Camera operators who fly a gimbal from a six-rotor aircraft need to carry it in a car and set it up in a field. They already own motors, propellers, controllers, battery and camera. What they lack is the frame: a folding hexacopter frame kit, sold bare through specialist dealers. The buyer builds it up once, then folds and unfolds it for years, and replaces broken parts with ordinary hand tools and spares from the dealer.

It is a mid-priced product. Cost matters, but weight and a firm arm matter more. It is used outdoors and lands on wet grass, gravel and smooth floors. Motor leads must run protected from motor to hub. Folding and unfolding need no tools and leave nothing loose to lose in the grass.

| Need | Target or limit |
|---|---|
| Volume | 1,000 a year |
| Motor circle | 800 mm class |
| Propellers | up to 15 inch, at least 15 mm between neighbours |
| Motors | 35 to 50 mm across, M3 screws on 16, 19 or 25 mm circles, one per arm or two back to back |
| Lift on one arm, at the motor | 40 N |
| Payload (gimbal, camera, battery) | 3 kg |
| Landing | 6 kg all-up at 2 g |
| Frame mass | 1,200 g |
| Folded, bare, standing | within 550 x 450 x 400 mm |
| Gimbal interface | hooks 3 mm thick, for 12 mm round rails on 155 mm centres |
| Clear height under the rails | 250 mm |
| Electronics in the hub | stack up to 30 mm tall |
| While folding | an arm with a 175 g motor stays where the hand leaves it |

**Design reasoning**

**What the loads ask**

Lift governs the arms. A side motor sits 264 mm from its hinge, so 40 N gives 40 × 0.264 = 10.6 N m there. Landing governs the legs: 6 kg at 2 g is about 120 N, or 30 N on each of four feet. Mass presses on every choice.

**Six arms that must not meet**

Motors 60° apart on an 800 mm circle stand about 400 mm from each other. A 15 inch propeller is 381 mm, which leaves 19 mm.

The arms could fold flat beside the hub. But a front corner arm turned back meets the side hinge after about 130 mm of its 268 mm length, so the arms would need different heights. Folding down uses the height that the camera already demands, so I fold down.

The hub is longer than wide. The side hinges lie 136 mm from the centre and the corner hinges 173 mm. A corner arm hinged at 136 mm would hang its pod within 8 mm of the ground; at 173 mm it clears by about 40 mm. Side arms come to rest on the skid tees at 76° and clear the ground by about 20 mm. Corner arms stop on the bottom plate's edge at 100°.

**A hinge that lift closes**

The pivot is low, 3.5 mm above the bottom plate. The arm root's flat end bears on an aluminium bridge under the top plate, 28 mm above the pivot. Lift therefore closes the joint with 10.56 / 0.028 = 377 N. On about 120 mm² of face that is 3 MPa.

The alternative is to let a tongue on the deck take the moment alone. At the thumb screw, 24 mm inboard, that is 440 N, and it bends a solid 4.5 mm nylon tongue to about 77 MPa. That is too close to what damp nylon stands. With the bridge, the tongue only holds the arm up against weight and landing shocks, and keeps it straight.

Each root turns on a 4.95 mm sleeve of 7075-T6, seated 2 mm deep in two milled 6061-T6 cheeks. Half the load on 1.4 mm of full seat is 188 / (4.95 × 1.4) = 27 MPa. The 0.05 mm clearance in a 25 mm bore is about 0.5 mm of sideways play each way at the motor.

**Holding a half-folded arm**

Two nested pairs of 0.5 mm disc springs press the hinge with about 620 N. With friction of 0.25 at 3.8 mm radius on one side, and 0.15 at 2.6 mm on the other, where the pairs' inner edges meet, they hold 620 × (0.25 × 0.0038 + 0.15 × 0.0026) = 0.83 N m. A level side arm needs 0.45 N m for the 175 g motor and about 0.12 for itself, 0.57 in all. Springs of 0.4 mm would press with 390 N and hold only 0.52. The stiffer ones make every fold heavier, by about 1.2 N at the motor. The friction is assumed and has still to be measured.

**A lock that stays with its arm**

An M4 thumb screw clamps the tongue to the bridge. Its 5 mm pilot sits in a slot 5.1 mm wide, which locates the arm sideways. The slot is 5.7 mm long along the arm, so lift does not reach the screw.

An open fork would save turns, but the tongue swings about a pivot 32 mm below it and rises into the wing as it leaves. So the hole is closed, and a rubber washer bonded under the tongue grips the thread. The screw is backed off about nine turns and folds with the arm. Assembly leaves the screws parked in the bridges, and each is lifted out once, at the first unfolding.

**Plates and tubes against the mass limit**

Two glass-epoxy plates, 34 mm apart, make the hub. The top one is 2 mm thick, because lift presses it inward and it must not buckle; the bottom one and the tray are 1.6 mm. At 2 mm, those two would gain another 42 g. Carbon would save some 45 g, not enough to reach the limit, and costs more.

Arm tubes are 25 mm aluminium with a 0.5 mm wall. At the root's mouth they see 40 × 218 / 231 = 38 MPa. A 1 mm wall would add 122 g over six arms. So thin a tube must not be crushed by its own bolt, so each cross bolt is tightened on a small sleeve that also pins the tube.

**Pods for any of the motors**

Each pod is two identical halves with a 51.4 mm well on both sides. Slots take M3 screws on circles from 16 to 25 mm. Pillars round the slots meet at the parting, so a motor is bolted through both seats. The nose screw has a plain nut with threadlocker, because a lock nut would stand 0.6 mm out of the motor seat.

**Legs and camera rails**

Two splayed legs on fore-and-aft skids leave the camera a clear middle. Four separate legs would need four sockets and twice the tube. Each leg leans 25°, and 60 N bends it at the socket to 60 × 117 / 231 = 30 MPa. Notches in its ends engage keys in tee and socket, which keep the skids parallel.

The leg sockets stand in the line of the rails, so the rails are two pairs, one before the legs and one behind. A load hooked on both pairs hangs under the centre. Hung on one pair at 2 g, 30 N at mid-rail gives about 15 MPa.

**Making a thousand a year**

Roots, pods, sockets, tees and hangers are PA6-GF30 mouldings. They repeat from two to twelve times per frame, which spreads the cost of the tools, and they carry draft. The root's 1° of draft and the arm's 3° of upward tilt set the bridge's face at 4°. Plates are routed and cheeks and bridges milled, with no tooling beyond jigs. Posts, sleeves and studs are turned. Screws, nuts, springs, spring pins and washers are bought.

**Leads, assembly and repair**

Leads run from pod through tube and a 22 mm opening in the root, and loop at the hinge into the hub.

Sockets, outer hangers, tray and posts go on the bottom plate, then the legs. Each hinge is stacked along its pivot, and the last cheek's screws press the springs. The hinges are set on dowels and screwed from below; then come the rails and the top plate.

A broken tube or pod comes off with the hub closed. A broken root means lifting the top plate, with 35 screws, and freeing that hinge from below; at a corner, the gimbal rail under its screws must come off first. I accept that for a pivot seated in both cheeks.

**Check against the brief**

- Volume: suits the chosen processes. Cost: not costed; parts and tools must be priced before release.
- Motor circle: met, 798 mm across the sides and 804 across the corners.
- Propellers: met, 19 mm apart at the pods; the 3° tilt leans the upper propellers in and takes about 2 mm of that, and play in two hinges up to 1 mm more, which leaves 16.
- Motors: met, singly or in pairs. Under a pair of over 47 mm, the pod's nose screw and nut must be laid in before the motors. The lower motor of a pair on a side arm meets the skid tee before the pod does, so that arm folds less far.
- 40 N lift: the tube sees 38 MPa, against at least 240 for 6061-T6, and the pivot sleeve bends at about 175 MPa, against some 500 for its alloy. With all six arms loaded, a 1.6 mm top plate would give the hub an estimated buckling factor of only 1.7. At 2 mm it is 1.7 × (2 / 1.6)³ = 3.3, for some 35 g more; to be tested.
- Payload: rails met, 15 MPa against the same 240; hangers to be tested.
- Landing: to be tested. On a floor without grip I estimate 15 mm of splay a side, with the plates highly stressed at the posts. That stress must be worked out first, and the bottom plate made thicker if the laminate can't bear it.
- Mass: missed. The estimate is 339 (plates and tray) + 250 (hinges) + 545 (arms) + 224 (legs) + 54 (rails) = 1,412 g, and I know no cheap way to 1,200. Will you accept that?
- Folded size: met, about 475 x 410 x 360 mm.
- Gimbal hooks: met. There are 5 mm over the rail, and 3.6 under a bracket screw's head about 100 mm fore or aft of the centre, where hangers 1 mm shorter would leave only 2.6.
- Height under the rails: met, 287 mm; the tips of the hangers' 25 mm screws reach down to 281.
- Electronics: met, 34 mm between plates.
- Motor leads: met inside pod, tube and root; missed at the hinge, where the loop lies open between the cheeks. Each loop needs a braided sleeve from root to hub, tried for free folding.
- Arm stays put: to be tested. The sum gives 0.83 N m against 0.57, so it holds even if the friction is 30% lower than assumed.
- Firm arm, years of folding: not shown. The arm's bending under lift has to be worked out, and wear measured on the bridge's aluminium thread, the washer and the hinge's rubbing faces.
- No tools: met. Nothing loose: missed at the first unfolding, when each screw is lifted out; after that it rests on the washer's grip, to be tested. At the build, each screw must go straight into its washer instead.
- Hand tools for repair: met, with hex keys and small sockets; thumb screws are replaced whole.
- Wet use: to be tested, above all on the hinges' springs, pins and shims, which are of plain steel, like the thumb screws' springs. All of these must become stainless, and the hinges' hold be summed again. Blackened screws would rust if put away wet, so screws and nuts are stainless. Tightened to 0.5 N m, a screw pulls about 0.5 / (0.2 × 0.0025) = 1,000 N. On 3.39 mm² that is 295 MPa, or some 390 with the twist, against 450 for A2-70.

The model below doesn't yet have the braided sleeves or the stainless springs, pins and shims, nor the thumb screws in their washers from the build on. I won't release it for sale before all three changes are made, parts and tools are priced, the open sums and tests bear the design out and you have accepted the mass.

design.py (build123d, millimetres) builds the pieces and their assembly, and ends with product, the parts list, where each made piece names the folder of its shop programs. Its other words: bodies: what moves as one, the first standing still; joins: how the copies of a body hold; joints: a tree, each at 0 in the pose drawn; after: joints that move first; holds_by: the pair that keeps a setting, or hand, or load; flexible: thin and springy; stops: copies that meet at the end of a range; order: each copy with the way it comes from, and how far; show: about six seconds of the product at work; comes_out: pulls right out; carries: the load of its use; yearly: how many are made in a year; spec: the ratings, loads, sizes and flows of such a product; tools: tool points with their payload. Part 1 of 2:

FILE: design.py
"""Folding hexacopter frame, 800 mm class, standing on its skids with the arms let down. The nose is toward -y."""
import functools
import math

from build123d import *


# Screws and moulding
SCREW, SCREW_PITCH, SCREW_CLEAR = 2.5, 0.45, 2.9
TAP_DRILL, DRILL_PAST = 2.05, 1
NUT_FLATS, NUT_H, NUT_POCKET, NUT_TRAP = 5, 2.5, 5.1, 2
NUT_RING, NUT_RING_H = (4.7, 4), 1  # the locking insert's crown; every screw stands two pitches or more out of it
PLAIN_NUT_H = 2
SCREW_SEAT = 6
DRAFT = 1
SLOPE = math.tan(math.radians(DRAFT))
EAR_D, EAR_H, EAR_OUT, EAR_TRAP = 6.2, 3.4, 17, 1.7
SLIT = 1.2
LEAD_IN = 0.3
PIN_D, PIN_L, PIN_WALL, PIN_TAPER, PIN_SLOT, PIN_CLEAR = 2, 5, 0.4, 0.45, 0.24, 2.1  # spring pins ISO 8752 as dowels
CROSS_D, CROSS_WALL, CROSS_HOLE = 4, 0.6, 4.1  # a cross bolt is tightened on this sleeve, which pins its tube without crushing it
CROSS_SEAT, CROSS_BOSS_D, CROSS_BOSS_H = 15, 8.4, 16.4

# Tubes
TUBE_D, TUBE_WALL = 25, 0.5
SIDE_TUBE_L, CORNER_TUBE_L, LEG_TUBE_L = 226, 192, 300
SKID_D, SKID_WALL, SKID_L = 16, 0.5, 344
RAIL_D, RAIL_WALL, RAIL_L = 12, 0.5, 100
COLLAR_D = 28

# Hub
PLATE_T, TOP_T, GAP = 1.6, 2, 34  # the top plate is thicker, because lift presses it inward
TOP_Z = 342
DECK_Z = TOP_Z - TOP_T - GAP
BELLY_Z = DECK_Z - PLATE_T
SIDE_PIVOT_R, CORNER_PIVOT_R = 136, 173
STATIONS = {"right": 0, "rear right": 60, "rear left": 120, "left": 180, "front left": 240, "front right": 300}
SIDE_STATIONS = ["right", "left"]
CORNER_STATIONS = [s for s in STATIONS if s not in SIDE_STATIONS]
POST_D, POST_THREAD, ROD_CHAMFER = 5.5, 7.5, 0.3
CORNER_POST_R = 115
MID_POST, NOSE_POST, TAIL_POST = (49, 14.5), (15, -161), (0, 150)
LOBE_HALF = 23.5
TOP_EDGE, DECK_EDGE = -8, -6
WIRE_HOLE_D, WIRE_HOLES = 19, [(51, 64), (51, -62), (62, 0)]
MAST_HOLE_D, MAST_Y = 13, 133
GEAR_HOLE_D = 2.5
GEAR_HOLES = [(23, -151), (37, -151), (22, 127), (34, 127), (36, 79), (46, 81)]
TOP_GEAR_HOLE = (27, -49)
CENTRE_WINDOW = (36, 73)
NOSE_WINDOW = [(18, -47, 2), (18, -75, 8), (48, -100, 4), (17, -154, 12)]
TRIANGLE_WINDOW = [(24, 49, 2), (0, 75, 4)]
DIAMOND_WINDOW = [(0, 87, 3), (9, 76, 3), (36, 99, 3), (9, 124, 3), (0, 113, 3)]
SIDE_WINDOW = [(30.5, 7, 4), (38, 7, 4), (48, 27, 6), (44, 35, 4), (30.5, 35, 5)]
ISLAND_SLOT = [(4, 30, 1.5), (17.5, 30, 1), (17.5, 4, 2), (23, 4, 2), (23, 35, 2), (4, 35, 1.5)]
STRAP_SLOT = [(4, -50, 2), (4, -56, 2), (10, -58, 2), (10, -76, 2), (18, -76, 2), (18, -50, 3)]
NOSE_SLOT = [(37, -122, 2), (26, -143, 3), (4, -151, 2), (4, -157, 2), (30, -151, 3), (43, -124, 2)]
LOUVRE_X, LOUVRE_Y, LOUVRE_PITCH, LOUVRE_H, LOUVRE_ANGLE = 4, -83, 15, 9, 35
LOUVRE_ENDS = (36, 29, 22, 14)
TOP_LOUVRE = [(22, -82, 2), (44, -105, 2), (48, -99, 2), (27, -78, 2)]

# Nose tray
TRAY_SPACER_D, TRAY_SPACER_BORE, TRAY_SPACER_L = 6, 3.2, 10
TRAY_Z = BELLY_Z - TRAY_SPACER_L - PLATE_T
TRAY_EAR = (25.5, -52)
TRAY_OUTLINE = [(19, -165, 3), (19, -124, 6), (11, -112, 6), (11, -66, 4), (30, -57, 3), (30, -47, 3)]  # its rear half
TRAY_WINDOW = [(3.5, -152, 2), (13, -152, 2), (13, -127, 2), (3.5, -127, 2)]

# Hinge bracket: x outward from the pivot, y along the pivot, z up from it
PIVOT_UP = 3.5
PIVOT_Z = DECK_Z + PIVOT_UP
CHEEK_T, CHEEK_SPAN, EYE_R = 5, 32, 5.5
CHEEK_TOP = GAP - PIVOT_UP
CHEEK_SCREWS_X, CHEEK_SCREW_Y, CHEEK_THREAD = (-11.5, -46), (CHEEK_SPAN + CHEEK_T) / 2, 5.2
CHEEK_BACK, CHEEK_FRONT, CHEEK_ARCH = -48.5, -7.25, (-40.3, -15.5, 0.5)
TRUSS_X, TRUSS_Z, TRUSS_BAR = (-45, -14.5), (2.5, 25.8), 2
CHEEK_SLOT = [(-12.5, 7.5), (-8.9, 7.5), (-9.2, 22.8), (-12.5, 22.8)]
CHEEK_CORNER = 1.3
CHEEK_HOLE, CHEEK_HOLE_D = (-6.3, 3.4), 2.9
CHEEK_RELIEF = [(-54, 5.5), (-42, 5.5), (-38.5, 2), (-38.5, -5), (-17, -5), (-17, 24.8), (-29.5, 24.8), (-29.5, 34), (-43, 34), (-43, 21.5), (-54, 21.5)]  # thins the truss from its inner face
RELIEF_DEPTH, RELIEF_CORNER = 2.8, 2.6
FOOT_PIN_X, FOOT_PIN_IN, BRIDGE_PIN_X, BRIDGE_PIN_IN = -42.3, 3.5, -25.5, 2.5  # locate a cheek on the bottom plate, and the bridge on a cheek
PIVOT_HEAD_D, PIVOT_HEAD_DEPTH = 5, 1.6
PIVOT_D, PIVOT_SEAT = 5, 2  # the sleeve's ends lie this deep in the cheeks, so that its screws carry no shear
SLEEVE_D, SLEEVE_L, SLEEVE_THREAD = PIVOT_D - 0.05, CHEEK_SPAN + 2 * PIVOT_SEAT, 7.5
SPACER_D, SPACER_BORE, SPACER_T = 10, 5.1, 2.2
FOLD_DISC, LOCK_DISC = (10, 5.2, 0.5, 0.25), (8, 4.2, 0.4, 0.2)  # disc springs DIN 2093 A 10 and A 8: outside, bore, thickness, cone
SHIM_T, STACK_H = 0.5, 2.15  # two nested pairs, pressed to this height, give 620 N and hold a fold with 0.83 N m
BRIDGE_T, BRIDGE_SCREW_X, BRIDGE_THREAD = 5, -18, 6
BRIDGE_Z = CHEEK_TOP - BRIDGE_T / 2
BRIDGE_BACK = [(-35.5, CHEEK_SPAN / 2, 3), (-44, 6, 4)]
BRIDGE_STEP_X, BRIDGE_WEB = -28.5, 1.8  # thinned from below behind the thumb screw
BRIDGE_WINDOWS = [[(-20.5, 4), (-20.5, 12.8), (-32.8, 11.5), (-39, 4)], [(-9.5, 1.2), (-9.5, 14), (-15.5, 14), (-15.5, 1.2)]]
KEY_RIB = [*BRIDGE_BACK[::-1], (-23.5, CHEEK_SPAN / 2, 1.3), (-23.5, 13.2, 1.3), (-33.3, 12, 2), (-39.5, 4.5, 2)]
KEY_PLAY = 0.1

# Thumb screw: z up from the foot of its wing, which clamps the tongue
LOCK_X, LOCK_D, LOCK_PITCH, LOCK_L, LOCK_CLEAR = -24, 4, 0.7, 12, 4.3  # M4; when the tongue is clamped, its full thread ends 0.5 mm short of the bridge's underside
LOCK_PARKED = 3.1  # the wing stands this far off the plate while the arm is down, screwed home on its pilot
PILOT_D, PILOT_NECK = 5, 1.2  # the pilot locates the tongue sideways, and keeps the disc spring on the neck above it
LOCK_PLAIN, LOCK_KNURL_L, LOCK_TIP = 4.3, 8, 0.6
LOCK_STEM_D, LOCK_STEM_UP = 3.8, 2  # turned down, so that the disc spring passes over the crests of its diamond knurl (DIN 82 RGE 0.5)
LOCK_KEY_D, LOCK_KEY_UP = 2, 5  # the wing's plastic keys through this cross hole
WING = [(2, -1), (12.5, 3, 1.5), (12.5, 8.5, 1.5), (5.5, 11.8, 2), (0, 10, 1)]
WING_T, WING_HUB = 4.4, [(0, 3.3), (7.5, 3), (9.5, 2)]

# Arm: x along the tube from the pivot, z toward the tongue
DIHEDRAL = 3  # the raised arm's tilt
ARM_LIFT = 40  # newtons that a raised arm bears at its motor, twice a rotor's thrust
TUBE_Z, TUBE_X = 17, 8
ROOT_HALF, ROOT_BOSS_R, ROOT_MOUTH = 14.4, 5, 46
ROOT_CORED = PIVOT_D - 0.2  # the pivot bore is moulded small and reamed
ROOT_HEEL, ROOT_KNEE, ROOT_NECK = 6.5, 3, 32
ROOT_BEAD_X, ROOT_BEAD_D = 42, 29
ROOT_CONE = 25
ROOT_FACE = CHEEK_SPAN / 2 - SPACER_T
SPRING_FACE = ROOT_FACE - STACK_H - SHIM_T
ROOT_EAR_X, ROOT_SLIT_X, ROOT_BOLT_X = 38, 27, 20
WIRE_WAY_D = 22
TONGUE = [(-34.3, 4.2), (-27, 12.4), (-13, ROOT_HALF)]
TONGUE_T, TONGUE_FLOOR, TONGUE_FILLET = 4.5, 2.4, 0.7
TONGUE_SLOT = (PILOT_D + 0.7, PILOT_D + 0.1)  # close on the pilot across the arm, free along it, so that no lift reaches the thumb screw
TONGUE_HOLE_X = LOCK_X * math.cos(math.radians(DIHEDRAL)) + (TOP_Z - PIVOT_Z + TONGUE_T / 2) * math.sin(math.radians(DIHEDRAL))
KEEPER_D, KEEPER_BORE, KEEPER_T = 7, 3.2, 1.5  # a rubber washer in the tongue's underside grips the thumb screw's thread, so that the screw folds with its arm
KEEPER_SEAT_D, KEEPER_SEAT_H = KEEPER_D + 0.1, KEEPER_T + 0.1  # the tongue, not the rubber, lies on the top plate
KEEPER_SEAT = Rot(0, DIHEDRAL, 0) * Pos(LOCK_X, 0, TOP_Z - PIVOT_Z + KEEPER_SEAT_H)  # its floor, on the thumb screw's axis when the arm is up
TONGUE_POCKETS = [[(-32.3, -2.2), (-27, -2.2), (-27, 2.2), (-32.3, 2.2)], [(-17.5, -1.6), (-6.5, -1.6), (-6.5, 1.6), (-17.5, 1.6)]]
TONGUE_SIDE_POCKETS = [[(-31.8, 3.8), (-21.5, 4.6), (-16.5, 7.8), (-22, 11), (-26, 10.5)], [(-19, 3.2), (-8, 3.2), (-14, 6.9)], [(-19.5, 11.6), (-14, 8.7), (-7.8, 12.4)], [(-12.2, 7.8), (-6.5, 4.2), (-6.5, 11.4)]]
GROOVES, GROOVE_W, GROOVE_PITCH, GROOVE_X = 5, 3.4, 5.1, -3  # in the back, and likewise in the heel
PIVOT_POCKETS, PIVOT_POCKET_X, PIVOT_POCKET_W = (4, 5.2), (-3, 3.7), 3  # between two cross walls, which take the springs' thrust and the fold stop

# Motor pod: x from its mouth, z from the tube's axis
POD_PROFILE = [(0, 14), (54, 26.2), (70, 28.5), (88, 24.2), (107, 14)]
POD_WALL, POD_RIDGE = 1.2, [(0, 15.4), (44, 25.2)]
POD_TIP, POD_FACETS = 106, [(0.5, 0.6), (0.76, 0.3)]  # how far each facet of the nose falls back, a mm across and a mm up
POD_RIM = [(42, 22.8), (48, 17.2), (54, 12.8), (62, 9.7), (72, 9.8), (84, 11.2), (90, 13.1), (94, 15.8)]  # the well's rim, seen from the side
POD_LAND, POD_LAND_Z = 0.9, 6.2  # blunts the edge of a screw's recess
POD_COLLAR_L, POD_TUBE_IN, POD_ROOM_END, POD_RELIEF_L = 7, 38, 52, 42
POD_SADDLES_X, POD_SADDLE_T = (29.5, 35), 2  # bed the tube on each side of the clamp screws, clear of its sawn end
POD_NOSE_ROOM = [(81.5, 9), (90, 11.5), (95, 14)]
MOTOR_X, MOTOR_D, WELL_D, SEAT_Z, SEAT_T = 68, 50, 51.4, 4.5, 1.6  # takes motors of 35 to 50 mm
MOTOR_HOLE_D, MOTOR_SLOT_W, MOTOR_BOLTS = 10, 3.2, (16, 25)  # M3 motor bolt crosses of 16, 19 and 25 mm
PILLAR_W = 9.4  # pillars round the slots meet at the parting, so that a motor is bolted through both seats
HEAD_ROOM_W, HEAD_ROOM_H = 5.9, 1.7  # in each pillar, for the M3 button heads (ISO 7380) of a coaxial pair of motors
VENT_D, VENT_R, VENT_ANGLES = 4.6, 20.3, (30, 74, 107)
LEAD_WINDOW, LEAD_WINDOW_X, LEAD_WINDOW_H = (8, 13), 42.5, 11  # through the well's back wall, so that no motor covers it
POD_EAR_X, POD_SCREW = 7, (34, 16.8)
POD_KEY_ROOM = 1.2  # the nose screw's key passes beside the largest motor
POD_NOSE_SCREW_X, POD_NOSE_SEAT = MOTOR_X + MOTOR_D / 2 + POD_KEY_ROOM, 1.6  # head, nut and tip lie below the two motor seats
PEG_D, PEG_X, PEG_HOLE = 3, 20, 3.2
CLAMP_GAP = 0.2

# Legs: x up the leg from the skid's axis
TRACK, SKID_Z, SPLAY = 394, 13, 25
LEG_START = 9
LEG_STOP_R = TUBE_D / 2 - 1  # inside the shoulders that the leg's ends stand on
FOOT_LOAD = 30  # newtons on each foot when 6 kg lands at 2 g
NOTCH_W, NOTCH_L, NOTCH_PLAY = 6, 8, 0.1  # keys in tee and socket enter the leg's notches and keep the skids parallel
TEE_H, TEE_L, BARREL_D, BARREL_BEAD_D = 35, 44, 20.4, 21.6
TEE_EARS_X = (28.5, 13)
SOCKET_D, SOCKET_MOUTH, SOCKET_EAR_X, SOCKET_SLIT_L = 29, 276, 287, 22
SOCKET_BOLT_X = 292
FLANGE_X, FLANGE_HALF, FLANGE_T = (44, 94), 22, 3
FLANGE_SCREW = (SIDE_PIVOT_R + CHEEK_SCREWS_X[1], CHEEK_SCREW_Y)  # into the cheeks' inner feet, which take the landing load
FLANGE_RIB_X = 68
FLANGE_BOLT = (77, 17)
FLANGE_HOLES = [(x, side * y) for x, y in (MID_POST, FLANGE_BOLT, FLANGE_SCREW) for side in (1, -1)]
FLANGE_PIP, PIP_D, PIP_TIP_D, PIP_H = (82, 9), 3, 1.6, 1.2  # locate the socket on the bottom plate
FOOT = [(0, 10.5), (2, 12), (4.4, 11), (6.5, 10.4), (9, 11.3), (15, 13), (20, 12), (25, 9.8), (30, 7), (33, 3.8), (34, 0)]
FOOT_IN, FOOT_BORE = 22, 15.2
FOOT_HOLLOW = [(0, FOOT_BORE / 2 + 0.5), (0.5, FOOT_BORE / 2), (FOOT_IN, FOOT_BORE / 2), (FOOT_IN, FOOT_BORE / 2 - 1.2), (29.5, 3)]

# Gimbal rails: 12 mm tubes on 155 mm centres, a pair before the legs and a pair behind; a load hooked on both pairs hangs under the centre
RAIL_X, HANGERS_Y = 77.5, (29, 126)
RAIL_Y = sum(HANGERS_Y) / 2
HANGER_H, HANGER_EAR, HANGER_RING = 11, 4, 15  # leaves 5 mm over the rail for a gimbal's hooks, and 3.6 under a bracket screw's head
HANGER_W, HANGER_WEB, HANGER_PITCH, HANGER_BOSS = 5.4, 2, 18, 5.8
HANGER_CAP = 1  # closes the rail's end, and shuts the rail in between its two hangers
HANGER_SEAT_D, HANGER_FLUTE_D, HANGER_FLUTE_W = RAIL_D - 0.06, RAIL_D + 0.3, 3  # six lands grip the rail, and the ring gives between them
RAIL_Z = BELLY_Z - HANGER_H
PAYLOAD_KG = 3  # gimbal, camera and battery

SIDE_STOP, FOLD_STOP = 76.3, 100.2  # a side arm lies on its skid tee, a corner arm on the bottom plate's edge
HANG = {"right": SIDE_STOP, "rear right": 99, "rear left": 97, "left": SIDE_STOP, "front left": 94, "front right": 89}
LOCK_LIFT = 25.2  # mm that a parked thumb screw is taken up, to let the tongue under it the first time

UP = (Align.CENTER, Align.CENTER, Align.MIN)
DOWN = (Align.CENTER, Align.CENTER, Align.MAX)
FAR = 200


def outline(corners, plane=Plane.XY, radius=0):
    """A polygon of (x, y) or (x, y, radius) corners."""
    if sum(a[0] * b[1] - a[1] * b[0] for a, b in zip(corners, corners[1:] + corners[:1])) < 0:
        corners = corners[::-1]
    with BuildSketch(plane) as shape:
        Polygon(*[c[:2] for c in corners], align=None)
        for x, y, *own in corners:
            if r := own[0] if own else radius:
                fillet(shape.vertices().sort_by_distance((x, y, 0))[0], r)
    return shape.sketch


def flip_x(corners):
    return [(-x, *rest) for x, *rest in corners]


def flip_y(corners):
    return [(x, -y, *rest) for x, y, *rest in corners]


def whole_x(half):
    return half + flip_x([c for c in half if c[0]])[::-1]


def whole_y(half):
    return half + flip_y([c for c in half if c[1]])[::-1]


def pairs(points):
    return [(side * x, y) for x, y in points for side in (1, -1)]


def fours(points):
    return pairs(points + flip_y(points))


def pivot_radius(station):
    return SIDE_PIVOT_R if station in SIDE_STATIONS else CORNER_PIVOT_R


def on_plate(station, x, y):
    """A point of a hinge bracket, in the plates' coordinates."""
    turn, r = math.radians(STATIONS[station]), pivot_radius(station) + x
    return r * math.cos(turn) - y * math.sin(turn), r * math.sin(turn) + y * math.cos(turn)


CHEEK_SCREWS = [on_plate(s, x, side * CHEEK_SCREW_Y) for s in STATIONS for x in CHEEK_SCREWS_X for side in (1, -1)]
FREE_POSTS = [on_plate(s, CORNER_POST_R - CORNER_PIVOT_R, 0) for s in CORNER_STATIONS] + [TAIL_POST]
PLAIN_FEET = [p for p in CHEEK_SCREWS if math.dist([abs(v) for v in p], FLANGE_SCREW) > SCREW]
POSTS = FREE_POSTS + fours([MID_POST]) + pairs([NOSE_POST])
HANGER_SPOTS = [spot for y in HANGERS_Y for spot in fours([(RAIL_X, y)])]
HANGER_SCREWS = [(x + side * HANGER_PITCH / 2, y) for x, y in HANGER_SPOTS for side in (1, -1)]
KEY_HOLES = HANGER_SCREWS[:8] + fours([FLANGE_BOLT])  # in the top plate, over the screws beside the legs
FOOT_PINS = [on_plate(s, FOOT_PIN_X, side * CHEEK_SCREW_Y) for s in STATIONS for side in (-1, 1)]


def plate_outline(edge):
    lobe = lambda station, side: (*on_plate(station, edge, side * LOBE_HALF), 2)
    return outline(whole_x([(0, 157, 40), (40, 142.5, 25), lobe("rear right", 1), lobe("rear right", -1), (102, 106, 10), (76, 54, 20), lobe("right", 1),
                            lobe("right", -1), (76, -52, 20), (102, -106, 10), lobe("front right", 1), lobe("front right", -1), (51, -148, 5), (19, -170, 55)]))


def shared_windows():
    """The openings that both plates have."""
    sides = [SIDE_WINDOW, flip_y(SIDE_WINDOW)]
    with BuildSketch() as windows:
        for corners in [whole_x(TRIANGLE_WINDOW), DIAMOND_WINDOW + flip_x(DIAMOND_WINDOW[1:-1])[::-1], *sides, *map(flip_x, sides)]:
            add(outline(corners))
        with Locations(*pairs(WIRE_HOLES)):
            Circle(WIRE_HOLE_D / 2)
        with Locations((0, MAST_Y)):
            Circle(MAST_HOLE_D / 2)
        with Locations(*pairs(GEAR_HOLES)):
            Circle(GEAR_HOLE_D / 2)
        with Locations(*CHEEK_SCREWS, *POSTS):
            Circle(SCREW_CLEAR / 2)
    return windows.sketch


def make_top_plate():
    with BuildSketch() as slot:
        add(outline(whole_y(KEY_RIB)))
        offset(amount=KEY_PLAY)
    with BuildPart() as plate:
        with BuildSketch():
            add(plate_outline(TOP_EDGE))
            add(shared_windows(), mode=Mode.SUBTRACT)
            RectangleRounded(*CENTRE_WINDOW, 2, mode=Mode.SUBTRACT)
            add(outline(whole_x(NOSE_WINDOW)), mode=Mode.SUBTRACT)
            with Locations(*[Pos(*on_plate(s, 0, 0)) * Rot(0, 0, turn) for s, turn in STATIONS.items()]):
                add(slot.sketch, mode=Mode.SUBTRACT)
            with Locations(*[on_plate(s, LOCK_X, 0) for s in STATIONS]):
                Circle(LOCK_CLEAR / 2, mode=Mode.SUBTRACT)
            with Locations(*pairs([TOP_GEAR_HOLE]), *KEY_HOLES):
                Circle(GEAR_HOLE_D / 2, mode=Mode.SUBTRACT)
        extrude(amount=TOP_T)
    return plate.part


def make_bottom_plate():
    fall = math.tan(math.radians(LOUVRE_ANGLE))
    slots = [ISLAND_SLOT, flip_y(ISLAND_SLOT), STRAP_SLOT, NOSE_SLOT, TOP_LOUVRE]
    for k, end in enumerate(LOUVRE_ENDS):
        y, drop = LOUVRE_Y - k * LOUVRE_PITCH, (end - LOUVRE_X) * fall
        slots.append([(LOUVRE_X, y, 1.5), (LOUVRE_X, y - LOUVRE_H, 1.5), (end - LOUVRE_H / 2, y - drop - LOUVRE_H * (1 - fall / 2), 1.5), (end, y - drop, 1.5)])
    with BuildPart() as plate:
        with BuildSketch():
            add(plate_outline(DECK_EDGE))
            add(shared_windows(), mode=Mode.SUBTRACT)
            for corners in slots + [flip_x(s) for s in slots]:
                add(outline(corners), mode=Mode.SUBTRACT)
            with Locations(*HANGER_SCREWS, *fours([FLANGE_BOLT]), *pairs([TRAY_EAR])):
                Circle(SCREW_CLEAR / 2, mode=Mode.SUBTRACT)
            with Locations(*FOOT_PINS):
                Circle(PIN_CLEAR / 2, mode=Mode.SUBTRACT)
            with Locations(*fours([FLANGE_PIP])):
                Circle(PIP_D / 2 + 0.05, mode=Mode.SUBTRACT)
        extrude(amount=PLATE_T)
    return plate.part


def make_nose_tray():
    with BuildPart() as tray:
        with BuildSketch():
            add(outline(whole_x(TRAY_OUTLINE)))
            for corners in (TRAY_WINDOW, flip_x(TRAY_WINDOW)):
                add(outline(corners), mode=Mode.SUBTRACT)
            with Locations(*pairs([NOSE_POST, TRAY_EAR])):
                Circle(SCREW_CLEAR / 2, mode=Mode.SUBTRACT)
        extrude(amount=PLATE_T)
    return tray.part


def truss_windows():
    """The four triangles between the bars of the X."""
    (x0, x1), (z0, z1) = TRUSS_X, TRUSS_Z
    x, z, lean = (x0 + x1) / 2, (z0 + z1) / 2, math.atan2(z1 - z0, x1 - x0)
    dx, dz = TRUSS_BAR / 2 / math.sin(lean), TRUSS_BAR / 2 / math.cos(lean)
    return [[(x0 + dx, z1), (x, z + dz), (x1 - dx, z1)], [(x0 + dx, z0), (x1 - dx, z0), (x, z - dz)],
            [(x0, z0 + dz), (x - dx, z), (x0, z1 - dz)], [(x1, z0 + dz), (x1, z1 - dz), (x + dx, z)]]


def tapped_hole(depth):
    """An M2.5 hole that runs from z = 0 down."""
    point = TAP_DRILL / 2 / math.tan(math.radians(59))
    with BuildPart() as hole:
        revolve(outline([(0, 0), (SCREW / 2, 0), (SCREW / 2, -depth), (TAP_DRILL / 2, -depth), (TAP_DRILL / 2, -depth - DRILL_PAST), (0, -depth - DRILL_PAST - point)], Plane.XZ), Axis.Z)
    return hole.part


def pin_hole(depth):
    """A drilled hole for a spring pin, from z = 0 down."""
    point = PIN_D / 2 / math.tan(math.radians(59))
    with BuildPart() as hole:
        revolve(outline([(0, 0), (PIN_D / 2, 0), (PIN_D / 2, -depth - LEAD_IN), (0, -depth - LEAD_IN - point)], Plane.XZ), Axis.Z)
    return hole.part


def cheek_profile():
    """The truss, with x outward and y up from the pivot."""
    foot, (arch_in, arch_out, arch_top) = -PIVOT_UP, CHEEK_ARCH
    shoulder = (EYE_R * math.cos(math.radians(60)), EYE_R * math.sin(math.radians(60)))
    with BuildSketch() as profile:
        add(outline([(CHEEK_BACK, foot), (arch_in, foot), (arch_in, arch_top, 1.5), (arch_out, arch_top, 1.5), (arch_out, foot), (0, foot), shoulder,
                     (-6.4, 10, 2), (CHEEK_FRONT, CHEEK_TOP), (CHEEK_BACK, CHEEK_TOP), (CHEEK_BACK, 23), (CHEEK_BACK + 1.5, 21, 2), (CHEEK_BACK + 1.5, 6, 2), (CHEEK_BACK, 4)]))
        Circle(EYE_R)
        fillet(profile.vertices().sort_by_distance((-math.sqrt(EYE_R**2 - foot**2), foot, 0))[0], CHEEK_CORNER)
        for corners in truss_windows() + [CHEEK_SLOT]:
            add(outline(corners, radius=CHEEK_CORNER), mode=Mode.SUBTRACT)
    return profile.sketch


@functools.cache
def make_right_cheek():
    """Lying flat, with its outer face up."""
    inner = Plane((0, 0, -CHEEK_T / 2), x_dir=(1, 0, 0), z_dir=(0, 0, -1))
    with BuildPart() as cheek:
        extrude(cheek_profile(), CHEEK_T / 2, both=True)
        extrude(outline(CHEEK_RELIEF, Plane.XY.offset(-CHEEK_T / 2), RELIEF_CORNER), RELIEF_DEPTH, mode=Mode.SUBTRACT)
        with Locations((BRIDGE_SCREW_X, BRIDGE_Z)):
            Hole(SCREW_CLEAR / 2)
        with Locations(CHEEK_HOLE):
            Hole(CHEEK_HOLE_D / 2)
        with Locations((0, 0, CHEEK_T / 2)):
            CounterBoreHole(SCREW_CLEAR / 2, PIVOT_HEAD_D / 2, PIVOT_HEAD_DEPTH)
        with Locations(inner):
            CounterSinkHole(PIVOT_D / 2, PIVOT_D / 2 + LEAD_IN, PIVOT_SEAT, 90)
            with Locations((BRIDGE_PIN_X, -BRIDGE_Z)):
                add(pin_hole(BRIDGE_PIN_IN), mode=Mode.SUBTRACT)
        with Locations(Plane((FOOT_PIN_X, -PIVOT_UP, 0), z_dir=(0, -1, 0))):
            add(pin_hole(FOOT_PIN_IN), mode=Mode.SUBTRACT)
        with Locations(*[Plane((x, y, 0), z_dir=(0, way, 0)) for x in CHEEK_SCREWS_X for y, way in ((-PIVOT_UP, -1), (CHEEK_TOP, 1))]):
            add(tapped_hole(CHEEK_THREAD), mode=Mode.SUBTRACT)
    return cheek.part


def make_left_cheek():
    with BuildPart() as cheek:
        mirror(make_right_cheek(), Plane.XY)
    return cheek.part


def thrust_face(z):
    """Where the end of a raised arm root lies, at a height z above the bridge's top."""
    tilt = math.radians(DIHEDRAL)
    return -ROOT_BOSS_R * math.cos(tilt) - (CHEEK_TOP + z + ROOT_BOSS_R * math.sin(tilt)) * math.tan(math.radians(DIHEDRAL + DRAFT))


def bridge_outline():
    return outline(whole_y([(thrust_face(-BRIDGE_T), CHEEK_SPAN / 2), *BRIDGE_BACK]))


def make_lock_bridge():
    """z = 0 lies against the top plate. The raised arm's lift bears on the front face, and the rib hands it on to the plate's slot."""
    with BuildPart() as bridge:
        extrude(bridge_outline(), -BRIDGE_T)
        split(bisect_by=Plane((thrust_face(0), 0, 0), z_dir=(BRIDGE_T, 0, thrust_face(-BRIDGE_T) - thrust_face(0))), keep=Keep.BOTTOM)
        extrude(outline(whole_y(KEY_RIB)), TOP_T)
        chamfer(bridge.edges().group_by(Axis.Z)[-1], LEAD_IN)
        with Locations((BRIDGE_STEP_X, 0, -BRIDGE_WEB)):
            Box(FAR, FAR, BRIDGE_T, align=(Align.MAX, Align.CENTER, Align.MAX), mode=Mode.SUBTRACT)
        for corners in BRIDGE_WINDOWS + [flip_y(w) for w in BRIDGE_WINDOWS]:
            extrude(outline(corners, radius=CHEEK_CORNER), -BRIDGE_T, mode=Mode.SUBTRACT)
        with Locations((LOCK_X, 0)):
            CounterSinkHole(LOCK_D / 2, LOCK_D / 2 + LEAD_IN, counter_sink_angle=90)
        for side in (1, -1):
            with Locations(Plane((BRIDGE_SCREW_X, side * CHEEK_SPAN / 2, -BRIDGE_T / 2), z_dir=(0, side, 0))):
                add(tapped_hole(BRIDGE_THREAD), mode=Mode.SUBTRACT)
            with Locations(Plane((BRIDGE_PIN_X, side * CHEEK_SPAN / 2, -BRIDGE_T / 2), z_dir=(0, side, 0))):
                Cylinder(PIN_CLEAR / 2, PIN_L, align=DOWN, mode=Mode.SUBTRACT)
    return bridge.part


def tapped_rod(d, length, thread):
    with BuildPart() as rod:
        Cylinder(d / 2, length, align=UP)
        chamfer(rod.edges().filter_by(GeomType.CIRCLE), ROD_CHAMFER)
        Hole(TAP_DRILL / 2)
        with Locations(Rot(180, 0, 0), (0, 0, length)):
            Hole(SCREW / 2, thread)
    return rod.part


def make_hub_post():
    return tapped_rod(POST_D, GAP, POST_THREAD)


def make_pivot_sleeve():
    return tapped_rod(SLEEVE_D, SLEEVE_L, SLEEVE_THREAD)


def ring(d, bore, length):
    with BuildPart() as part:
        Cylinder(d / 2, length, align=UP)
        Hole(bore / 2)
    return part.part


def make_pivot_spacer():
    return ring(SPACER_D, SPACER_BORE, SPACER_T)


def make_shim():
    return ring(SPACER_D, PIVOT_D + 0.06, SHIM_T)


def make_lock_keeper():
    return ring(KEEPER_D, KEEPER_BORE, KEEPER_T)


def disc_spring(d, bore, t, cone):
    """Unloaded, with its outer edge on z = 0."""
    with BuildPart() as disc:
        revolve(outline([(d / 2, 0), (d / 2, t), (bore / 2, cone + t), (bore / 2, cone)], Plane.XZ), Axis.Z)
    return disc.part


def make_spring_pin():
    """As fitted, from z = 0 down."""
    with BuildPart() as pin:
        Cylinder(PIN_D / 2, PIN_L, align=DOWN)
        chamfer(pin.edges().filter_by(GeomType.CIRCLE), PIN_TAPER, PIN_WALL / 2)
        Hole(PIN_D / 2 - PIN_WALL)
        Box(PIN_D, PIN_SLOT, PIN_L, align=(Align.MAX, Align.CENTER, Align.MAX), mode=Mode.SUBTRACT)
    return pin.part


def make_lock_stud():
    shank, pilot, stem = LOCK_D / 2, PILOT_D / 2, LOCK_STEM_D / 2
    with BuildPart() as stud:
        revolve(outline([(0, -LOCK_L), (shank - LOCK_TIP, -LOCK_L), (shank, LOCK_TIP - LOCK_L), (shank, -LOCK_PARKED), (pilot - LEAD_IN / 2, -LOCK_PARKED), (pilot, LEAD_IN - LOCK_PARKED),
                         (pilot, -PILOT_NECK), (shank, -PILOT_NECK), (shank, LOCK_STEM_UP - LEAD_IN), (stem, LOCK_STEM_UP), (stem, LOCK_KNURL_L), (0, LOCK_KNURL_L)], Plane.XZ), Axis.Z)
        with Locations(Plane((0, 0, LOCK_KEY_UP), z_dir=(1, 0, 0))):
            Hole(LOCK_KEY_D / 2)
    return stud.part


def make_lock_wing():
    with BuildPart() as wing:
        for side in (1, -1):
            extrude(outline(whole_x(WING), Plane.XZ), side * WING_T / 2, taper=8)
        split(bisect_by=Plane.XY)
        add(spun(WING_HUB), rotation=(0, -90, 0))
        add(make_lock_stud(), mode=Mode.SUBTRACT)
    return wing.part


def spun(profile, z=0.0):
    """A body of revolution about a line along x at height z, from (x, radius) corners."""
    with BuildPart() as part:
        revolve(outline([(profile[0][0], 0), *profile, (profile[-1][0], 0)], Plane.XY.offset(z)), Axis((0, 0, z), (1, 0, 0)))
    return part.part


def ear(x, plane, sides=(1, -1)):
    """Clamp ears that reach from the axis out to their screws, with a shoulder behind each nut."""
    with BuildPart() as part:
        for side in sides:
            with BuildSketch(plane) as plan:
                with Locations((x, side * EAR_OUT / 2)):
                    SlotCenterToCenter(EAR_OUT, EAR_D, rotation=90)
            with BuildSketch(plane) as shoulder:
                with Locations((x, side * (EAR_OUT - EAR_TRAP) / 2)):
                    Rectangle(EAR_D, EAR_OUT - EAR_TRAP)
            for up in (1, -1):
                extrude(plan.sketch, up * EAR_H, taper=DRAFT)
                extrude(shoulder.sketch, up * (EAR_H + NUT_TRAP), taper=DRAFT)
    return part.part


def screw_way(x, y, plane, seat=EAR_H, hole=SCREW_CLEAR):
    """A clearance hole with a hexagon pocket on each side, for a screw's head or its nut."""
    with BuildPart() as part:
        with Locations(plane * Pos(x, y)):
            Cylinder(hole / 2, 2 * seat)
        for face in (plane * Pos(x, y, seat), plane * Pos(x, y, -seat) * Rot(180, 0, 0)):
            with BuildSketch(Plane(face)):
                RegularPolygon(NUT_POCKET / 2, 6, major_radius=False)
            extrude(amount=NUT_TRAP)
            with Locations(face * Pos(0, 0, NUT_TRAP)):
                Cone(SCREW_SEAT / 2, SCREW_SEAT / 2 + 20 * SLOPE, 20, align=UP)
    return part.part


def cross_boss(x, plane):
    """The two bosses of a cross bolt."""
    with BuildPart() as part:
        with BuildSketch(plane) as boss:
            with Locations((x, 0)):
                Circle(CROSS_BOSS_D / 2)
        for side in (1, -1):
            extrude(boss.sketch, side * CROSS_BOSS_H, taper=DRAFT)
    return part.part


def tongue_under(x):
    """Height of the tongue's underside, which lies level on the top plate when the arm is up."""
    tilt = math.radians(DIHEDRAL)
    return (TOP_Z - PIVOT_Z) / math.cos(tilt) - x * math.tan(tilt)


def root_end(z):
    return -ROOT_BOSS_R - z * SLOPE


def root_core():
    """The tube's socket, the wire way and the clamp slit."""
    with BuildPart() as core:
        add(spun([(-10, WIRE_WAY_D / 2 - 0.2), (TUBE_X, WIRE_WAY_D / 2), (TUBE_X, TUBE_D / 2), (ROOT_MOUTH - 0.5, TUBE_D / 2), (ROOT_MOUTH, TUBE_D / 2 + 0.5)], TUBE_Z))
        extrude(outline([(ROOT_SLIT_X, TUBE_Z - SLIT / 2 + 0.17), (ROOT_MOUTH, TUBE_Z - SLIT / 2), (ROOT_MOUTH, TUBE_Z + SLIT / 2), (ROOT_SLIT_X, TUBE_Z + SLIT / 2 - 0.17)], Plane.XZ), 25, both=True)
    return core.part


def root_pivot_pins():
    """The pivot bore with its lead-ins, and its two spot faces; the deeper one takes the shim and the disc springs."""
    with BuildPart() as pins:
        Cylinder(ROOT_CORED / 2, 2 * ROOT_HALF, rotation=(90, 0, 0))
        with Locations(Plane.XZ.offset(ROOT_FACE), Plane.XZ.reverse().offset(SPRING_FACE)):
            Cylinder(SPACER_D / 2 + 0.6, 40, align=UP)
            Cone(ROOT_CORED / 2, ROOT_CORED / 2 + LEAD_IN, LEAD_IN, align=DOWN)
    return pins.part


def keeper_seat():
    """The keeper's recess, square to the tongue's underside, with draft to the pull all round."""
    with BuildPart() as seat:
        with BuildSketch(Plane(KEEPER_SEAT)):
            Circle(KEEPER_SEAT_D / 2)
        extrude(amount=-2 * KEEPER_SEAT_H, taper=-DIHEDRAL - DRAFT)
    return seat.part


@functools.cache
def root_moulding():
    axis, top = Plane.XY.offset(TUBE_Z), lambda x: tongue_under(x) + TONGUE_T
    collar, tip, under = COLLAR_D / 2, TONGUE[0][0] - 2, tongue_under(-ROOT_BOSS_R)
    with BuildPart() as grooves:
        for side, start in ((1, GROOVE_X), (-1, ROOT_HEEL + 0.5)):
            with BuildSketch(axis) as plan:
                with Locations(((start + ROOT_MOUTH) / 2, 0)), GridLocations(0, GROOVE_PITCH, 1, GROOVES):
                    SlotOverall(ROOT_MOUTH - start, GROOVE_W)
            extrude(plan.sketch, side * 25, taper=-DRAFT * 0.6)
        with BuildSketch(axis) as plan:
            with Locations((sum(PIVOT_POCKET_X) / 2, (SPRING_FACE - ROOT_FACE) / 2)), GridLocations(0, PIVOT_POCKETS[1], 1, PIVOT_POCKETS[0]):
                RectangleRounded(PIVOT_POCKET_X[1] - PIVOT_POCKET_X[0], PIVOT_POCKET_W, 0.8)
        extrude(plan.sketch, -25, taper=-DRAFT * 0.6)
        add(spun([(-10, collar - 1.3), (TUBE_X - 3, collar - 1.3), (TUBE_X - 1.5, collar), (ROOT_MOUTH + 5, collar)], TUBE_Z), mode=Mode.SUBTRACT)
    with BuildPart() as root:
        with BuildSketch(axis) as plan:
            add(outline(whole_y(TONGUE + [(ROOT_NECK + 1, ROOT_HALF)])))
        for side in (1, -1):
            extrude(plan.sketch, side * 25, taper=DRAFT)
        extrude(outline([(tip, tongue_under(tip)), (root_end(under), tongue_under(root_end(under)), TONGUE_FILLET), (root_end(-ROOT_BOSS_R), -ROOT_BOSS_R, ROOT_BOSS_R), (ROOT_HEEL, -ROOT_BOSS_R), (ROOT_NECK - 3, TUBE_Z - collar), (ROOT_NECK + 2, TUBE_Z - collar + 1),
                         (ROOT_NECK + 2, TUBE_Z + collar - 0.5), (ROOT_KNEE, top(ROOT_KNEE), 20), (tip, top(tip))], Plane.XZ), FAR, both=True, mode=Mode.INTERSECT)
        add(spun([(tip, collar + (ROOT_NECK - tip) * math.tan(math.radians(ROOT_CONE))), (ROOT_NECK, collar)], TUBE_Z), mode=Mode.INTERSECT)
        add(grooves.part, mode=Mode.SUBTRACT)
        for corners in TONGUE_POCKETS + TONGUE_SIDE_POCKETS + [flip_y(p) for p in TONGUE_SIDE_POCKETS]:
            extrude(outline(corners, Plane.XY.offset(tongue_under(max(c[0] for c in corners)) + TONGUE_FLOOR), 0.5), TONGUE_T, mode=Mode.SUBTRACT)
        add(spun([(TUBE_X + 8, collar), (ROOT_BEAD_X - 0.5, collar), (ROOT_BEAD_X, ROOT_BEAD_D / 2), (ROOT_BEAD_X + 1.5, ROOT_BEAD_D / 2), (ROOT_BEAD_X + 2, collar), (ROOT_MOUTH, collar)], TUBE_Z))
        add(ear(ROOT_EAR_X, axis))
        add(cross_boss(ROOT_BOLT_X, axis))
        for side in (1, -1):
            add(screw_way(ROOT_EAR_X, side * EAR_OUT, axis), mode=Mode.SUBTRACT)
        add(screw_way(ROOT_BOLT_X, 0, axis, CROSS_SEAT, CROSS_HOLE), mode=Mode.SUBTRACT)
        with BuildSketch(Plane((TONGUE_HOLE_X, 0, under))) as slot:
            SlotOverall(*TONGUE_SLOT)
        extrude(slot.sketch, 2 * TONGUE_T, mode=Mode.SUBTRACT)
        add(keeper_seat(), mode=Mode.SUBTRACT)
        add(root_core(), mode=Mode.SUBTRACT)
        add(root_pivot_pins(), mode=Mode.SUBTRACT)
    return root.part


def make_arm_root():
    with BuildPart() as root:
        add(root_moulding())
        Cylinder(PIVOT_D / 2, CHEEK_SPAN, rotation=(90, 0, 0), mode=Mode.SUBTRACT)
    return root.part


def pod_body(wall=0.0):
    """The pod's spindle above its parting, with the facets of its nose."""
    profile = [(x, r - wall) for x, r in POD_PROFILE]
    with BuildPart() as body:
        with BuildSketch():
            with BuildLine():
                Polyline(profile[-1], (profile[-1][0], 0), (0, 0), *profile[:2])
                Spline(*profile[1:], tangents=(Vector(profile[1]) - Vector(profile[0]), Vector(profile[-1]) - Vector(profile[-2])))
            make_face()
        revolve(axis=Axis.X, revolution_arc=180)
        if not wall:
            (x0, z0), (x1, z1) = POD_RIDGE
            loft([outline([(-w, z - 2.6), (w, z - 2.6), (0, z)], Plane.YZ.offset(x)) for x, z, w in ((x0, z0, 4), (x1, z1, 5))], ruled=True)
        for across, up in POD_FACETS:
            for side in (1, -1):
                split(bisect_by=Plane((POD_TIP, 0, 0), z_dir=(1, side * across, up)).offset(-wall), keep=Keep.BOTTOM)
    return body.part


def motor_cross(width, z):
    """Four arms from the motor's centre out to its widest bolt circle."""
    with BuildSketch(Plane((MOTOR_X, 0, z))) as cross:
        for turn in (45, -45):
            SlotCenterToCenter(MOTOR_BOLTS[1], width, rotation=turn)
    return cross.sketch

def pod_room():
    """The hollow of a pod half: the tube's bed, the room behind the well and the space between the pillars under the motor seat."""
    bed, under = TUBE_D / 2, SEAT_Z - SEAT_T
    with BuildPart() as room:
        add(pod_body(POD_WALL))
        extrude(outline([(POD_COLLAR_L, 0), (POD_TIP, 0), (POD_TIP, POD_NOSE_ROOM[-1][1]), *POD_NOSE_ROOM[::-1], (POD_NOSE_ROOM[0][0] - 0.5, under),
                         (POD_ROOM_END, under), (POD_ROOM_END - 1, 30), (POD_COLLAR_L + 1, 30)], Plane.XZ), FAR, both=True, mode=Mode.INTERSECT)
        with Locations((MOTOR_X, 0, under)):
            Cone(WELL_D / 2 + POD_WALL - 0.1, WELL_D / 2 + POD_WALL + 0.9, 28, align=UP, mode=Mode.SUBTRACT)
        extrude(motor_cross(PILLAR_W, 0), under, mode=Mode.SUBTRACT)
        extrude(motor_cross(HEAD_ROOM_W, 0), HEAD_ROOM_H)
        for x in POD_SADDLES_X:
            tip, foot = POD_SADDLE_T / 2 - 0.1, POD_SADDLE_T / 2 + 0.2
            extrude(outline([(x - tip, 0), (x + tip, 0), (x + foot, 30), (x - foot, 30)], Plane.XZ), POD_SCREW[1] + 1, both=True, mode=Mode.SUBTRACT)
        for x, y in (POD_SCREW, (POD_EAR_X, EAR_OUT)):
            for side in (1, -1):
                with BuildSketch(Plane((x, side * (y + SCREW_SEAT / 2), 0))):
                    SlotCenterToCenter(SCREW_SEAT, SCREW_SEAT + 2, rotation=90)
                extrude(amount=22, taper=-DRAFT, mode=Mode.SUBTRACT)
        with Locations((POD_NOSE_SCREW_X, 0)):
            Cone(SCREW_SEAT / 2 + 1.3, SCREW_SEAT / 2 + 1.6, POD_NOSE_ROOM[-1][1] + 1, align=UP, mode=Mode.SUBTRACT)
        with BuildSketch(Plane((LEAD_WINDOW_X, 0, 0))):
            RectangleRounded(*LEAD_WINDOW, 1.5)
        extrude(amount=LEAD_WINDOW_H, taper=3 * DRAFT)
        add(spun([(-1, bed + 0.5), (0, bed + 0.5), (0.5, bed), (POD_TUBE_IN + 0.5, bed), (POD_TUBE_IN + 1, bed - 2)]))
        with Locations((PEG_X, 0, bed - 2)):
            Cone(PEG_D / 2 - 0.1, PEG_D / 2 + 0.2, 10, align=UP, mode=Mode.SUBTRACT)
        extrude(outline([(-1, 0), (POD_RELIEF_L + 1, 0), (POD_RELIEF_L, CLAMP_GAP), (-1, CLAMP_GAP)], Plane.XZ), WELL_D / 2 + 5, both=True)
        split(bisect_by=Plane.XY)
    return room.part


@functools.cache
def make_pod_half():
    with BuildPart() as pod:
        add(pod_body())
        add(ear(POD_EAR_X, Plane.XY))
        split(bisect_by=Plane.XY)
        split(bisect_by=Plane((0, 0, 0), z_dir=(1, 0, -SLOPE)))
        with Locations((MOTOR_X, 0, SEAT_Z)):
            Cone(WELL_D / 2, WELL_D / 2 + 0.9, 25, align=UP, mode=Mode.SUBTRACT)
        with BuildSketch(Plane.XZ):
            with BuildLine():
                Spline(*POD_RIM)
                Polyline(POD_RIM[-1], (POD_TIP, POD_RIM[-1][1]), (POD_TIP, 30), (POD_RIM[0][0] - 6, 30), POD_RIM[0])
            make_face()
        extrude(amount=FAR, both=True, mode=Mode.SUBTRACT)
        add(pod_room(), mode=Mode.SUBTRACT)
        with BuildSketch():
            with Locations((MOTOR_X, 0)):
                Circle(MOTOR_HOLE_D / 2)
                with PolarLocations(sum(MOTOR_BOLTS) / 4, 4, 45):
                    SlotCenterToCenter((MOTOR_BOLTS[1] - MOTOR_BOLTS[0]) / 2, MOTOR_SLOT_W)
                with Locations(*[Rot(0, 0, side * a) * Pos(VENT_R, 0) for a in VENT_ANGLES for side in (1, -1)]):
                    Circle(VENT_D / 2)
        extrude(amount=SEAT_Z, mode=Mode.SUBTRACT)
        for side in (1, -1):
            for x, y in (POD_SCREW, (POD_EAR_X, EAR_OUT)):
                add(screw_way(x, side * y, Plane.XY), mode=Mode.SUBTRACT)
            with Locations((POD_SCREW[0], side * (POD_SCREW[1] + POD_LAND), POD_LAND_Z)):
                Cone(SCREW_SEAT / 2, SCREW_SEAT / 2 + 20 * SLOPE, 20, align=UP, mode=Mode.SUBTRACT)
        add(screw_way(0, 0, Plane((POD_NOSE_SCREW_X, 0, 0), x_dir=(0, 1, 0), z_dir=(0, 0, 1)), POD_NOSE_SEAT), mode=Mode.SUBTRACT)
    return pod.part


def tube(d, wall, length, holes=()):
    """A tube along x from 0, with cross holes (x, d) along z."""
    with BuildPart() as part:
        with BuildSketch(Plane.YZ):
            Circle(d / 2)
            Circle(d / 2 - wall, mode=Mode.SUBTRACT)
        extrude(amount=length)
        for x, hole in holes:
            with Locations((x, 0)):
                Cylinder(hole / 2, 2 * d, mode=Mode.SUBTRACT)
    return part.part


def arm_tube_holes(length):
    return [(ROOT_BOLT_X - TUBE_X, CROSS_HOLE), (length - POD_TUBE_IN + PEG_X, PEG_HOLE)]


def make_side_arm_tube():
    return tube(TUBE_D, TUBE_WALL, SIDE_TUBE_L, arm_tube_holes(SIDE_TUBE_L))


def make_corner_arm_tube():
    return tube(TUBE_D, TUBE_WALL, CORNER_TUBE_L, arm_tube_holes(CORNER_TUBE_L))


def make_cross_sleeve():
    return tube(CROSS_D, CROSS_WALL, 2 * CROSS_SEAT)


def notches(x, play=0.0):
    """The notches through both walls of a leg tube's end that lies at x."""
    with BuildPart() as part:
        with BuildSketch(Plane((x, 0, 0))):
            SlotOverall(2 * (NOTCH_L - play), NOTCH_W - 2 * play)
        extrude(amount=TUBE_D, both=True)
    return part.part


def leg_keys(x):
    """The two ribs that fill those notches."""
    with BuildPart() as keys:
        add(notches(x, NOTCH_PLAY))
        add(spun([(x - NOTCH_L, LEG_STOP_R), (x + NOTCH_L, LEG_STOP_R)]), mode=Mode.SUBTRACT)
    return keys.part


def make_leg_tube():
    with BuildPart() as leg:
        add(tube(TUBE_D, TUBE_WALL, LEG_TUBE_L))
        for x in (0, LEG_TUBE_L):
            add(notches(x), mode=Mode.SUBTRACT)
        with Locations(Plane((SOCKET_BOLT_X - LEG_START, 0, 0), z_dir=(0, 1, 0))):
            Cylinder(CROSS_HOLE / 2, 2 * TUBE_D, mode=Mode.SUBTRACT)
    return leg.part


def make_skid_tube():
    return tube(SKID_D, SKID_WALL, SKID_L)


def make_gimbal_rail():
    return tube(RAIL_D, RAIL_WALL, RAIL_L)


def blade(start, end, half):
    """A clamp slit in the plane z = 0 that widens toward x = end."""
    with BuildPart() as part:
        thin = SLIT / 2 - abs(end - start) * SLOPE / 2
        extrude(outline([(start, -thin), (end, -SLIT / 2), (end, SLIT / 2), (start, thin)], Plane.XZ), half, both=True)
    return part.part


def tee_leg_core():
    bore = TUBE_D / 2
    with BuildPart() as core:
        add(spun([(0, SKID_D / 2 - 2), (LEG_START - 4, SKID_D / 2 + 1), (LEG_START, LEG_STOP_R), (LEG_START, bore), (TEE_H - 0.5, bore), (TEE_H, bore + 0.5)]))
        add(leg_keys(LEG_START), mode=Mode.SUBTRACT)
        add(blade(0, TEE_H, TEE_L / 2 + 1))
    return core.part


@functools.cache
def make_skid_tee():
    """x up the leg, y along the skid; slit down to the skid so that four screws pinch both tubes."""
    collar, barrel, bead = COLLAR_D / 2, BARREL_D / 2, BARREL_BEAD_D / 2
    with BuildPart() as tee:
        add(spun([(-3, barrel - 2), (LEG_START - 1, collar), (TEE_H - 2.5, collar), (TEE_H - 2, collar + 0.5), (TEE_H, collar + 0.5)]))
        add(spun([(-TEE_L / 2, bead), (2 - TEE_L / 2, bead), (2.7 - TEE_L / 2, barrel), (TEE_L / 2 - 2.7, barrel), (TEE_L / 2 - 2, bead), (TEE_L / 2, bead)]), rotation=(0, 0, 90))
        for x in TEE_EARS_X:
            add(ear(x, Plane.XY))
        for side in (1, -1):
            extrude(outline(whole_y([(TEE_EARS_X[0], EAR_OUT), (SKID_D / 2, EAR_OUT)])), side * 2.2, taper=DRAFT)
        for x in TEE_EARS_X:
            for side in (1, -1):
                add(screw_way(x, side * EAR_OUT, Plane.XY), mode=Mode.SUBTRACT)
        add(tee_leg_core(), mode=Mode.SUBTRACT)
        Cylinder(SKID_D / 2, TEE_L, rotation=(90, 0, 0), mode=Mode.SUBTRACT)
    return tee.part


LEG = Plane((TRACK / 2, 0, SKID_Z), x_dir=(-math.sin(math.radians(SPLAY)), 0, math.cos(math.radians(SPLAY))), z_dir=(0, 1, 0))
LEG_TO_BELLY = Pos(0, 0, -BELLY_Z) * LEG.location


def flange_depth(y):
    return FLANGE_T - abs(y) * math.tan(math.radians(DRAFT / 2))


def socket_core():
    """The leg's bore and its clamp slit, along the leg."""
    bore, end = TUBE_D / 2, LEG_START + LEG_TUBE_L
    with BuildPart() as core:
        add(spun([(SOCKET_MOUTH, bore + 0.5), (SOCKET_MOUTH + 0.5, bore), (end, bore), (end, LEG_STOP_R), (end + 25, LEG_STOP_R - 25 * SLOPE)]))
        add(leg_keys(end), rotation=(90, 0, 0), mode=Mode.SUBTRACT)
        with Locations((0, 12)):
            add(blade(SOCKET_MOUTH + SOCKET_SLIT_L, SOCKET_MOUTH, 12))
    return core.part


def socket_moulding():
    """In the hub's x and y, with z = 0 on the underside of the bottom plate."""
    collar, (inner, outer), lean = SOCKET_D / 2, FLANGE_X, math.tan(math.radians(SPLAY))
    with BuildPart() as shank:
        add(spun([(SOCKET_MOUTH, collar + 0.5), (SOCKET_MOUTH + 2, collar + 0.5), (SOCKET_MOUTH + 2.5, collar), (SOCKET_MOUTH + 60, collar)]))
        add(ear(SOCKET_EAR_X, Plane.XY, sides=[1]))
        add(cross_boss(SOCKET_BOLT_X, Plane.XY))
        add(screw_way(SOCKET_EAR_X, EAR_OUT, Plane.XY), mode=Mode.SUBTRACT)
        add(screw_way(SOCKET_BOLT_X, 0, Plane.XY, CROSS_SEAT, CROSS_HOLE), mode=Mode.SUBTRACT)
    with BuildPart() as socket:
        add(LEG_TO_BELLY * shank.part)
        with BuildSketch(Plane.XZ) as flange:
            add(outline([(inner - 2 * lean, 2), (inner + FLANGE_T * lean, -FLANGE_T), (outer, -FLANGE_T), (outer, 2)]))
        for side in (1, -1):
            extrude(flange.sketch, side * FLANGE_HALF, taper=DRAFT / 2)
            loft([outline([(FLANGE_RIB_X - w, -1), (FLANGE_RIB_X + w, -1), (FLANGE_RIB_X + w, -z), (FLANGE_RIB_X - w, -z)], Plane.XZ.offset(side * y)) for y, w, z in ((10, 1.2, 28), (FLANGE_HALF - 0.5, 1, FLANGE_T + 1))])
        split(bisect_by=Plane.XY, keep=Keep.BOTTOM)
        with Locations(FLANGE_PIP, *flip_y([FLANGE_PIP])):
            Cone(PIP_D / 2, PIP_TIP_D / 2, PIP_H, align=UP)
        add(LEG_TO_BELLY * socket_core(), mode=Mode.SUBTRACT)
    return socket.part


def make_leg_socket():
    with BuildPart() as socket:
        add(socket_moulding())
        with Locations(*FLANGE_HOLES):
            Cylinder(SCREW_CLEAR / 2, 2 * FLANGE_T, mode=Mode.SUBTRACT)
    return socket.part


def make_skid_foot():
    with BuildPart() as foot:
        with BuildSketch():
            with BuildLine():
                Polyline(FOOT[-1], (FOOT_HOLLOW[-1][0], 0), *FOOT_HOLLOW[::-1], FOOT[0])
                for k in range(0, len(FOOT) - 1, 2):
                    ThreePointArc(*FOOT[k:k + 3])
            make_face()
        revolve(axis=Axis.X)
    return foot.part


def hanger_core():
    """The rail's blind, fluted seat, open toward +y, with its lead-in."""
    seat, mouth = HANGER_SEAT_D / 2, HANGER_W / 2
    with BuildPart() as core:
        with BuildSketch(Plane.XZ.offset(mouth - HANGER_CAP)):
            for turn in (0, 60, 120):
                Rectangle(FAR, HANGER_FLUTE_W, rotation=turn)
            Circle(HANGER_FLUTE_D / 2, mode=Mode.INTERSECT)
            Circle(seat)
        extrude(amount=-HANGER_W)
        add(spun([(mouth - 3 * LEAD_IN, seat - 0.1), (mouth, seat + LEAD_IN), (HANGER_W, seat + LEAD_IN)]), rotation=(0, 0, 90))
    return core.part


def make_rail_hanger():
    """A capped ring with z = 0 on the rail's axis, between two pillars that take the whole pull of its screws."""
    with BuildPart() as hanger:
        with BuildSketch() as ring_plan:
            Rectangle(HANGER_PITCH, HANGER_W)
        for side in (1, -1):
            extrude(ring_plan.sketch, side * HANGER_RING, taper=DRAFT)
        Cylinder(HANGER_RING / 2, 2 * HANGER_W, rotation=(90, 0, 0), mode=Mode.INTERSECT)
        with BuildSketch() as web:
            Rectangle(HANGER_PITCH, HANGER_WEB)
        with BuildSketch() as pillars:
            with Locations(*pairs([(HANGER_PITCH / 2, 0)])):
                Circle(HANGER_BOSS / 2)
        for plan in (web, pillars):
            for height in (HANGER_H, -HANGER_EAR):
                extrude(plan.sketch, height, taper=DRAFT)
        with Locations(*pairs([(HANGER_PITCH / 2, 0)])):
            Hole(SCREW_CLEAR / 2)
            Cone(SCREW_CLEAR / 2, SCREW_CLEAR / 2 + HANGER_H * SLOPE / 2, HANGER_H, align=UP, mode=Mode.SUBTRACT)
        add(hanger_core(), mode=Mode.SUBTRACT)
    return hanger.part


def socket_screw(length, button=False):
    """M2.5 cap screw ISO 4762 or button screw ISO 7380."""
    with BuildPart() as screw:
        with BuildSketch(Plane.XZ):
            with BuildLine():
                if button:
                    Polyline((1, 1.4), (0, 1.4), (0, -length), (SCREW / 2 - 0.3, -length), (SCREW / 2, 0.3 - length), (SCREW / 2, 0), (2.35, 0), (2.35, 0.3))
                    RadiusArc((2.35, 0.3), (1, 1.4), -2.6)
                else:
                    Polyline((0, 2.5), (0, -length), (SCREW / 2 - 0.3, -length), (SCREW / 2, 0.3 - length), (SCREW / 2, 0), (2.25, 0), (2.25, 2.25), (2, 2.5), close=True)
            make_face()
        revolve(axis=Axis.Z)
        with BuildSketch(Plane.XY.offset(1.4 if button else 2.5)):
            RegularPolygon(0.75 if button else 1, 6, major_radius=False)
        extrude(amount=-1.1, mode=Mode.SUBTRACT)
    return screw.part


def make_nut():
    """M2.5 nylon-insert nut of the DIN 985 pattern."""
    with BuildPart() as nut:
        with BuildSketch():
            RegularPolygon(NUT_FLATS / 2, 6, major_radius=False)
        extrude(amount=NUT_H)
        with Locations((0, 0, NUT_H)):
            Cone(NUT_RING[0] / 2, NUT_RING[1] / 2, NUT_RING_H, align=UP)
        Hole(SCREW / 2)
    return nut.part


def make_plain_nut():
    """M2.5 hexagon nut ISO 4032."""
    with BuildPart() as nut:
        with BuildSketch():
            RegularPolygon(NUT_FLATS / 2, 6, major_radius=False)
        extrude(amount=PLAIN_NUT_H)
        Hole(SCREW / 2)
    return nut.part


# Places
OVER = Rot(180, 0, 0)
FACING = [Rot(90, 0, 0), Rot(-90, 0, 0)]
HINGES = [Rot(0, 0, turn) * Pos(pivot_radius(s), 0, PIVOT_Z) for s, turn in STATIONS.items()]
LOCKS = [hinge * Pos(LOCK_X, 0, TOP_Z - PIVOT_Z + LOCK_PARKED) for hinge in HINGES]
ARMS = [hinge * Rot(0, HANG[s], 0) for s, hinge in zip(STATIONS, HINGES)]
KEEPERS = [arm * KEEPER_SEAT * OVER for arm in ARMS]
PODS = [arm * Pos(TUBE_X + (SIDE_TUBE_L if s in SIDE_STATIONS else CORNER_TUBE_L) - POD_TUBE_IN, 0, TUBE_Z) for s, arm in zip(STATIONS, ARMS)]
SIDES = [Rot(0, 0, 0), Rot(0, 0, 180)]
LEGS = [side * LEG.location for side in SIDES]
TEES = [leg * FACING[0] for leg in LEGS]
FEET = [side * Pos(TRACK / 2, end * (SKID_L / 2 - FOOT_IN), SKID_Z) * Rot(0, 0, end * 90) for side in SIDES for end in (1, -1)]
HANGERS = [Pos(x, y, RAIL_Z) * SIDES[(y > 0) == (abs(y) > RAIL_Y)] for x, y in HANGER_SPOTS]
CHEEK_PINS = [hinge * place for hinge in HINGES for way in FACING for place in (
    Pos(BRIDGE_PIN_X, 0, BRIDGE_Z) * way * Pos(0, 0, CHEEK_SPAN / 2 + BRIDGE_PIN_IN), way * Pos(FOOT_PIN_X, 0, CHEEK_SCREW_Y) * way.inverse() * Pos(0, 0, FOOT_PIN_IN - PIVOT_UP))]
STACK_FREE = 2 * (2 * FOLD_DISC[2] + FOLD_DISC[3])
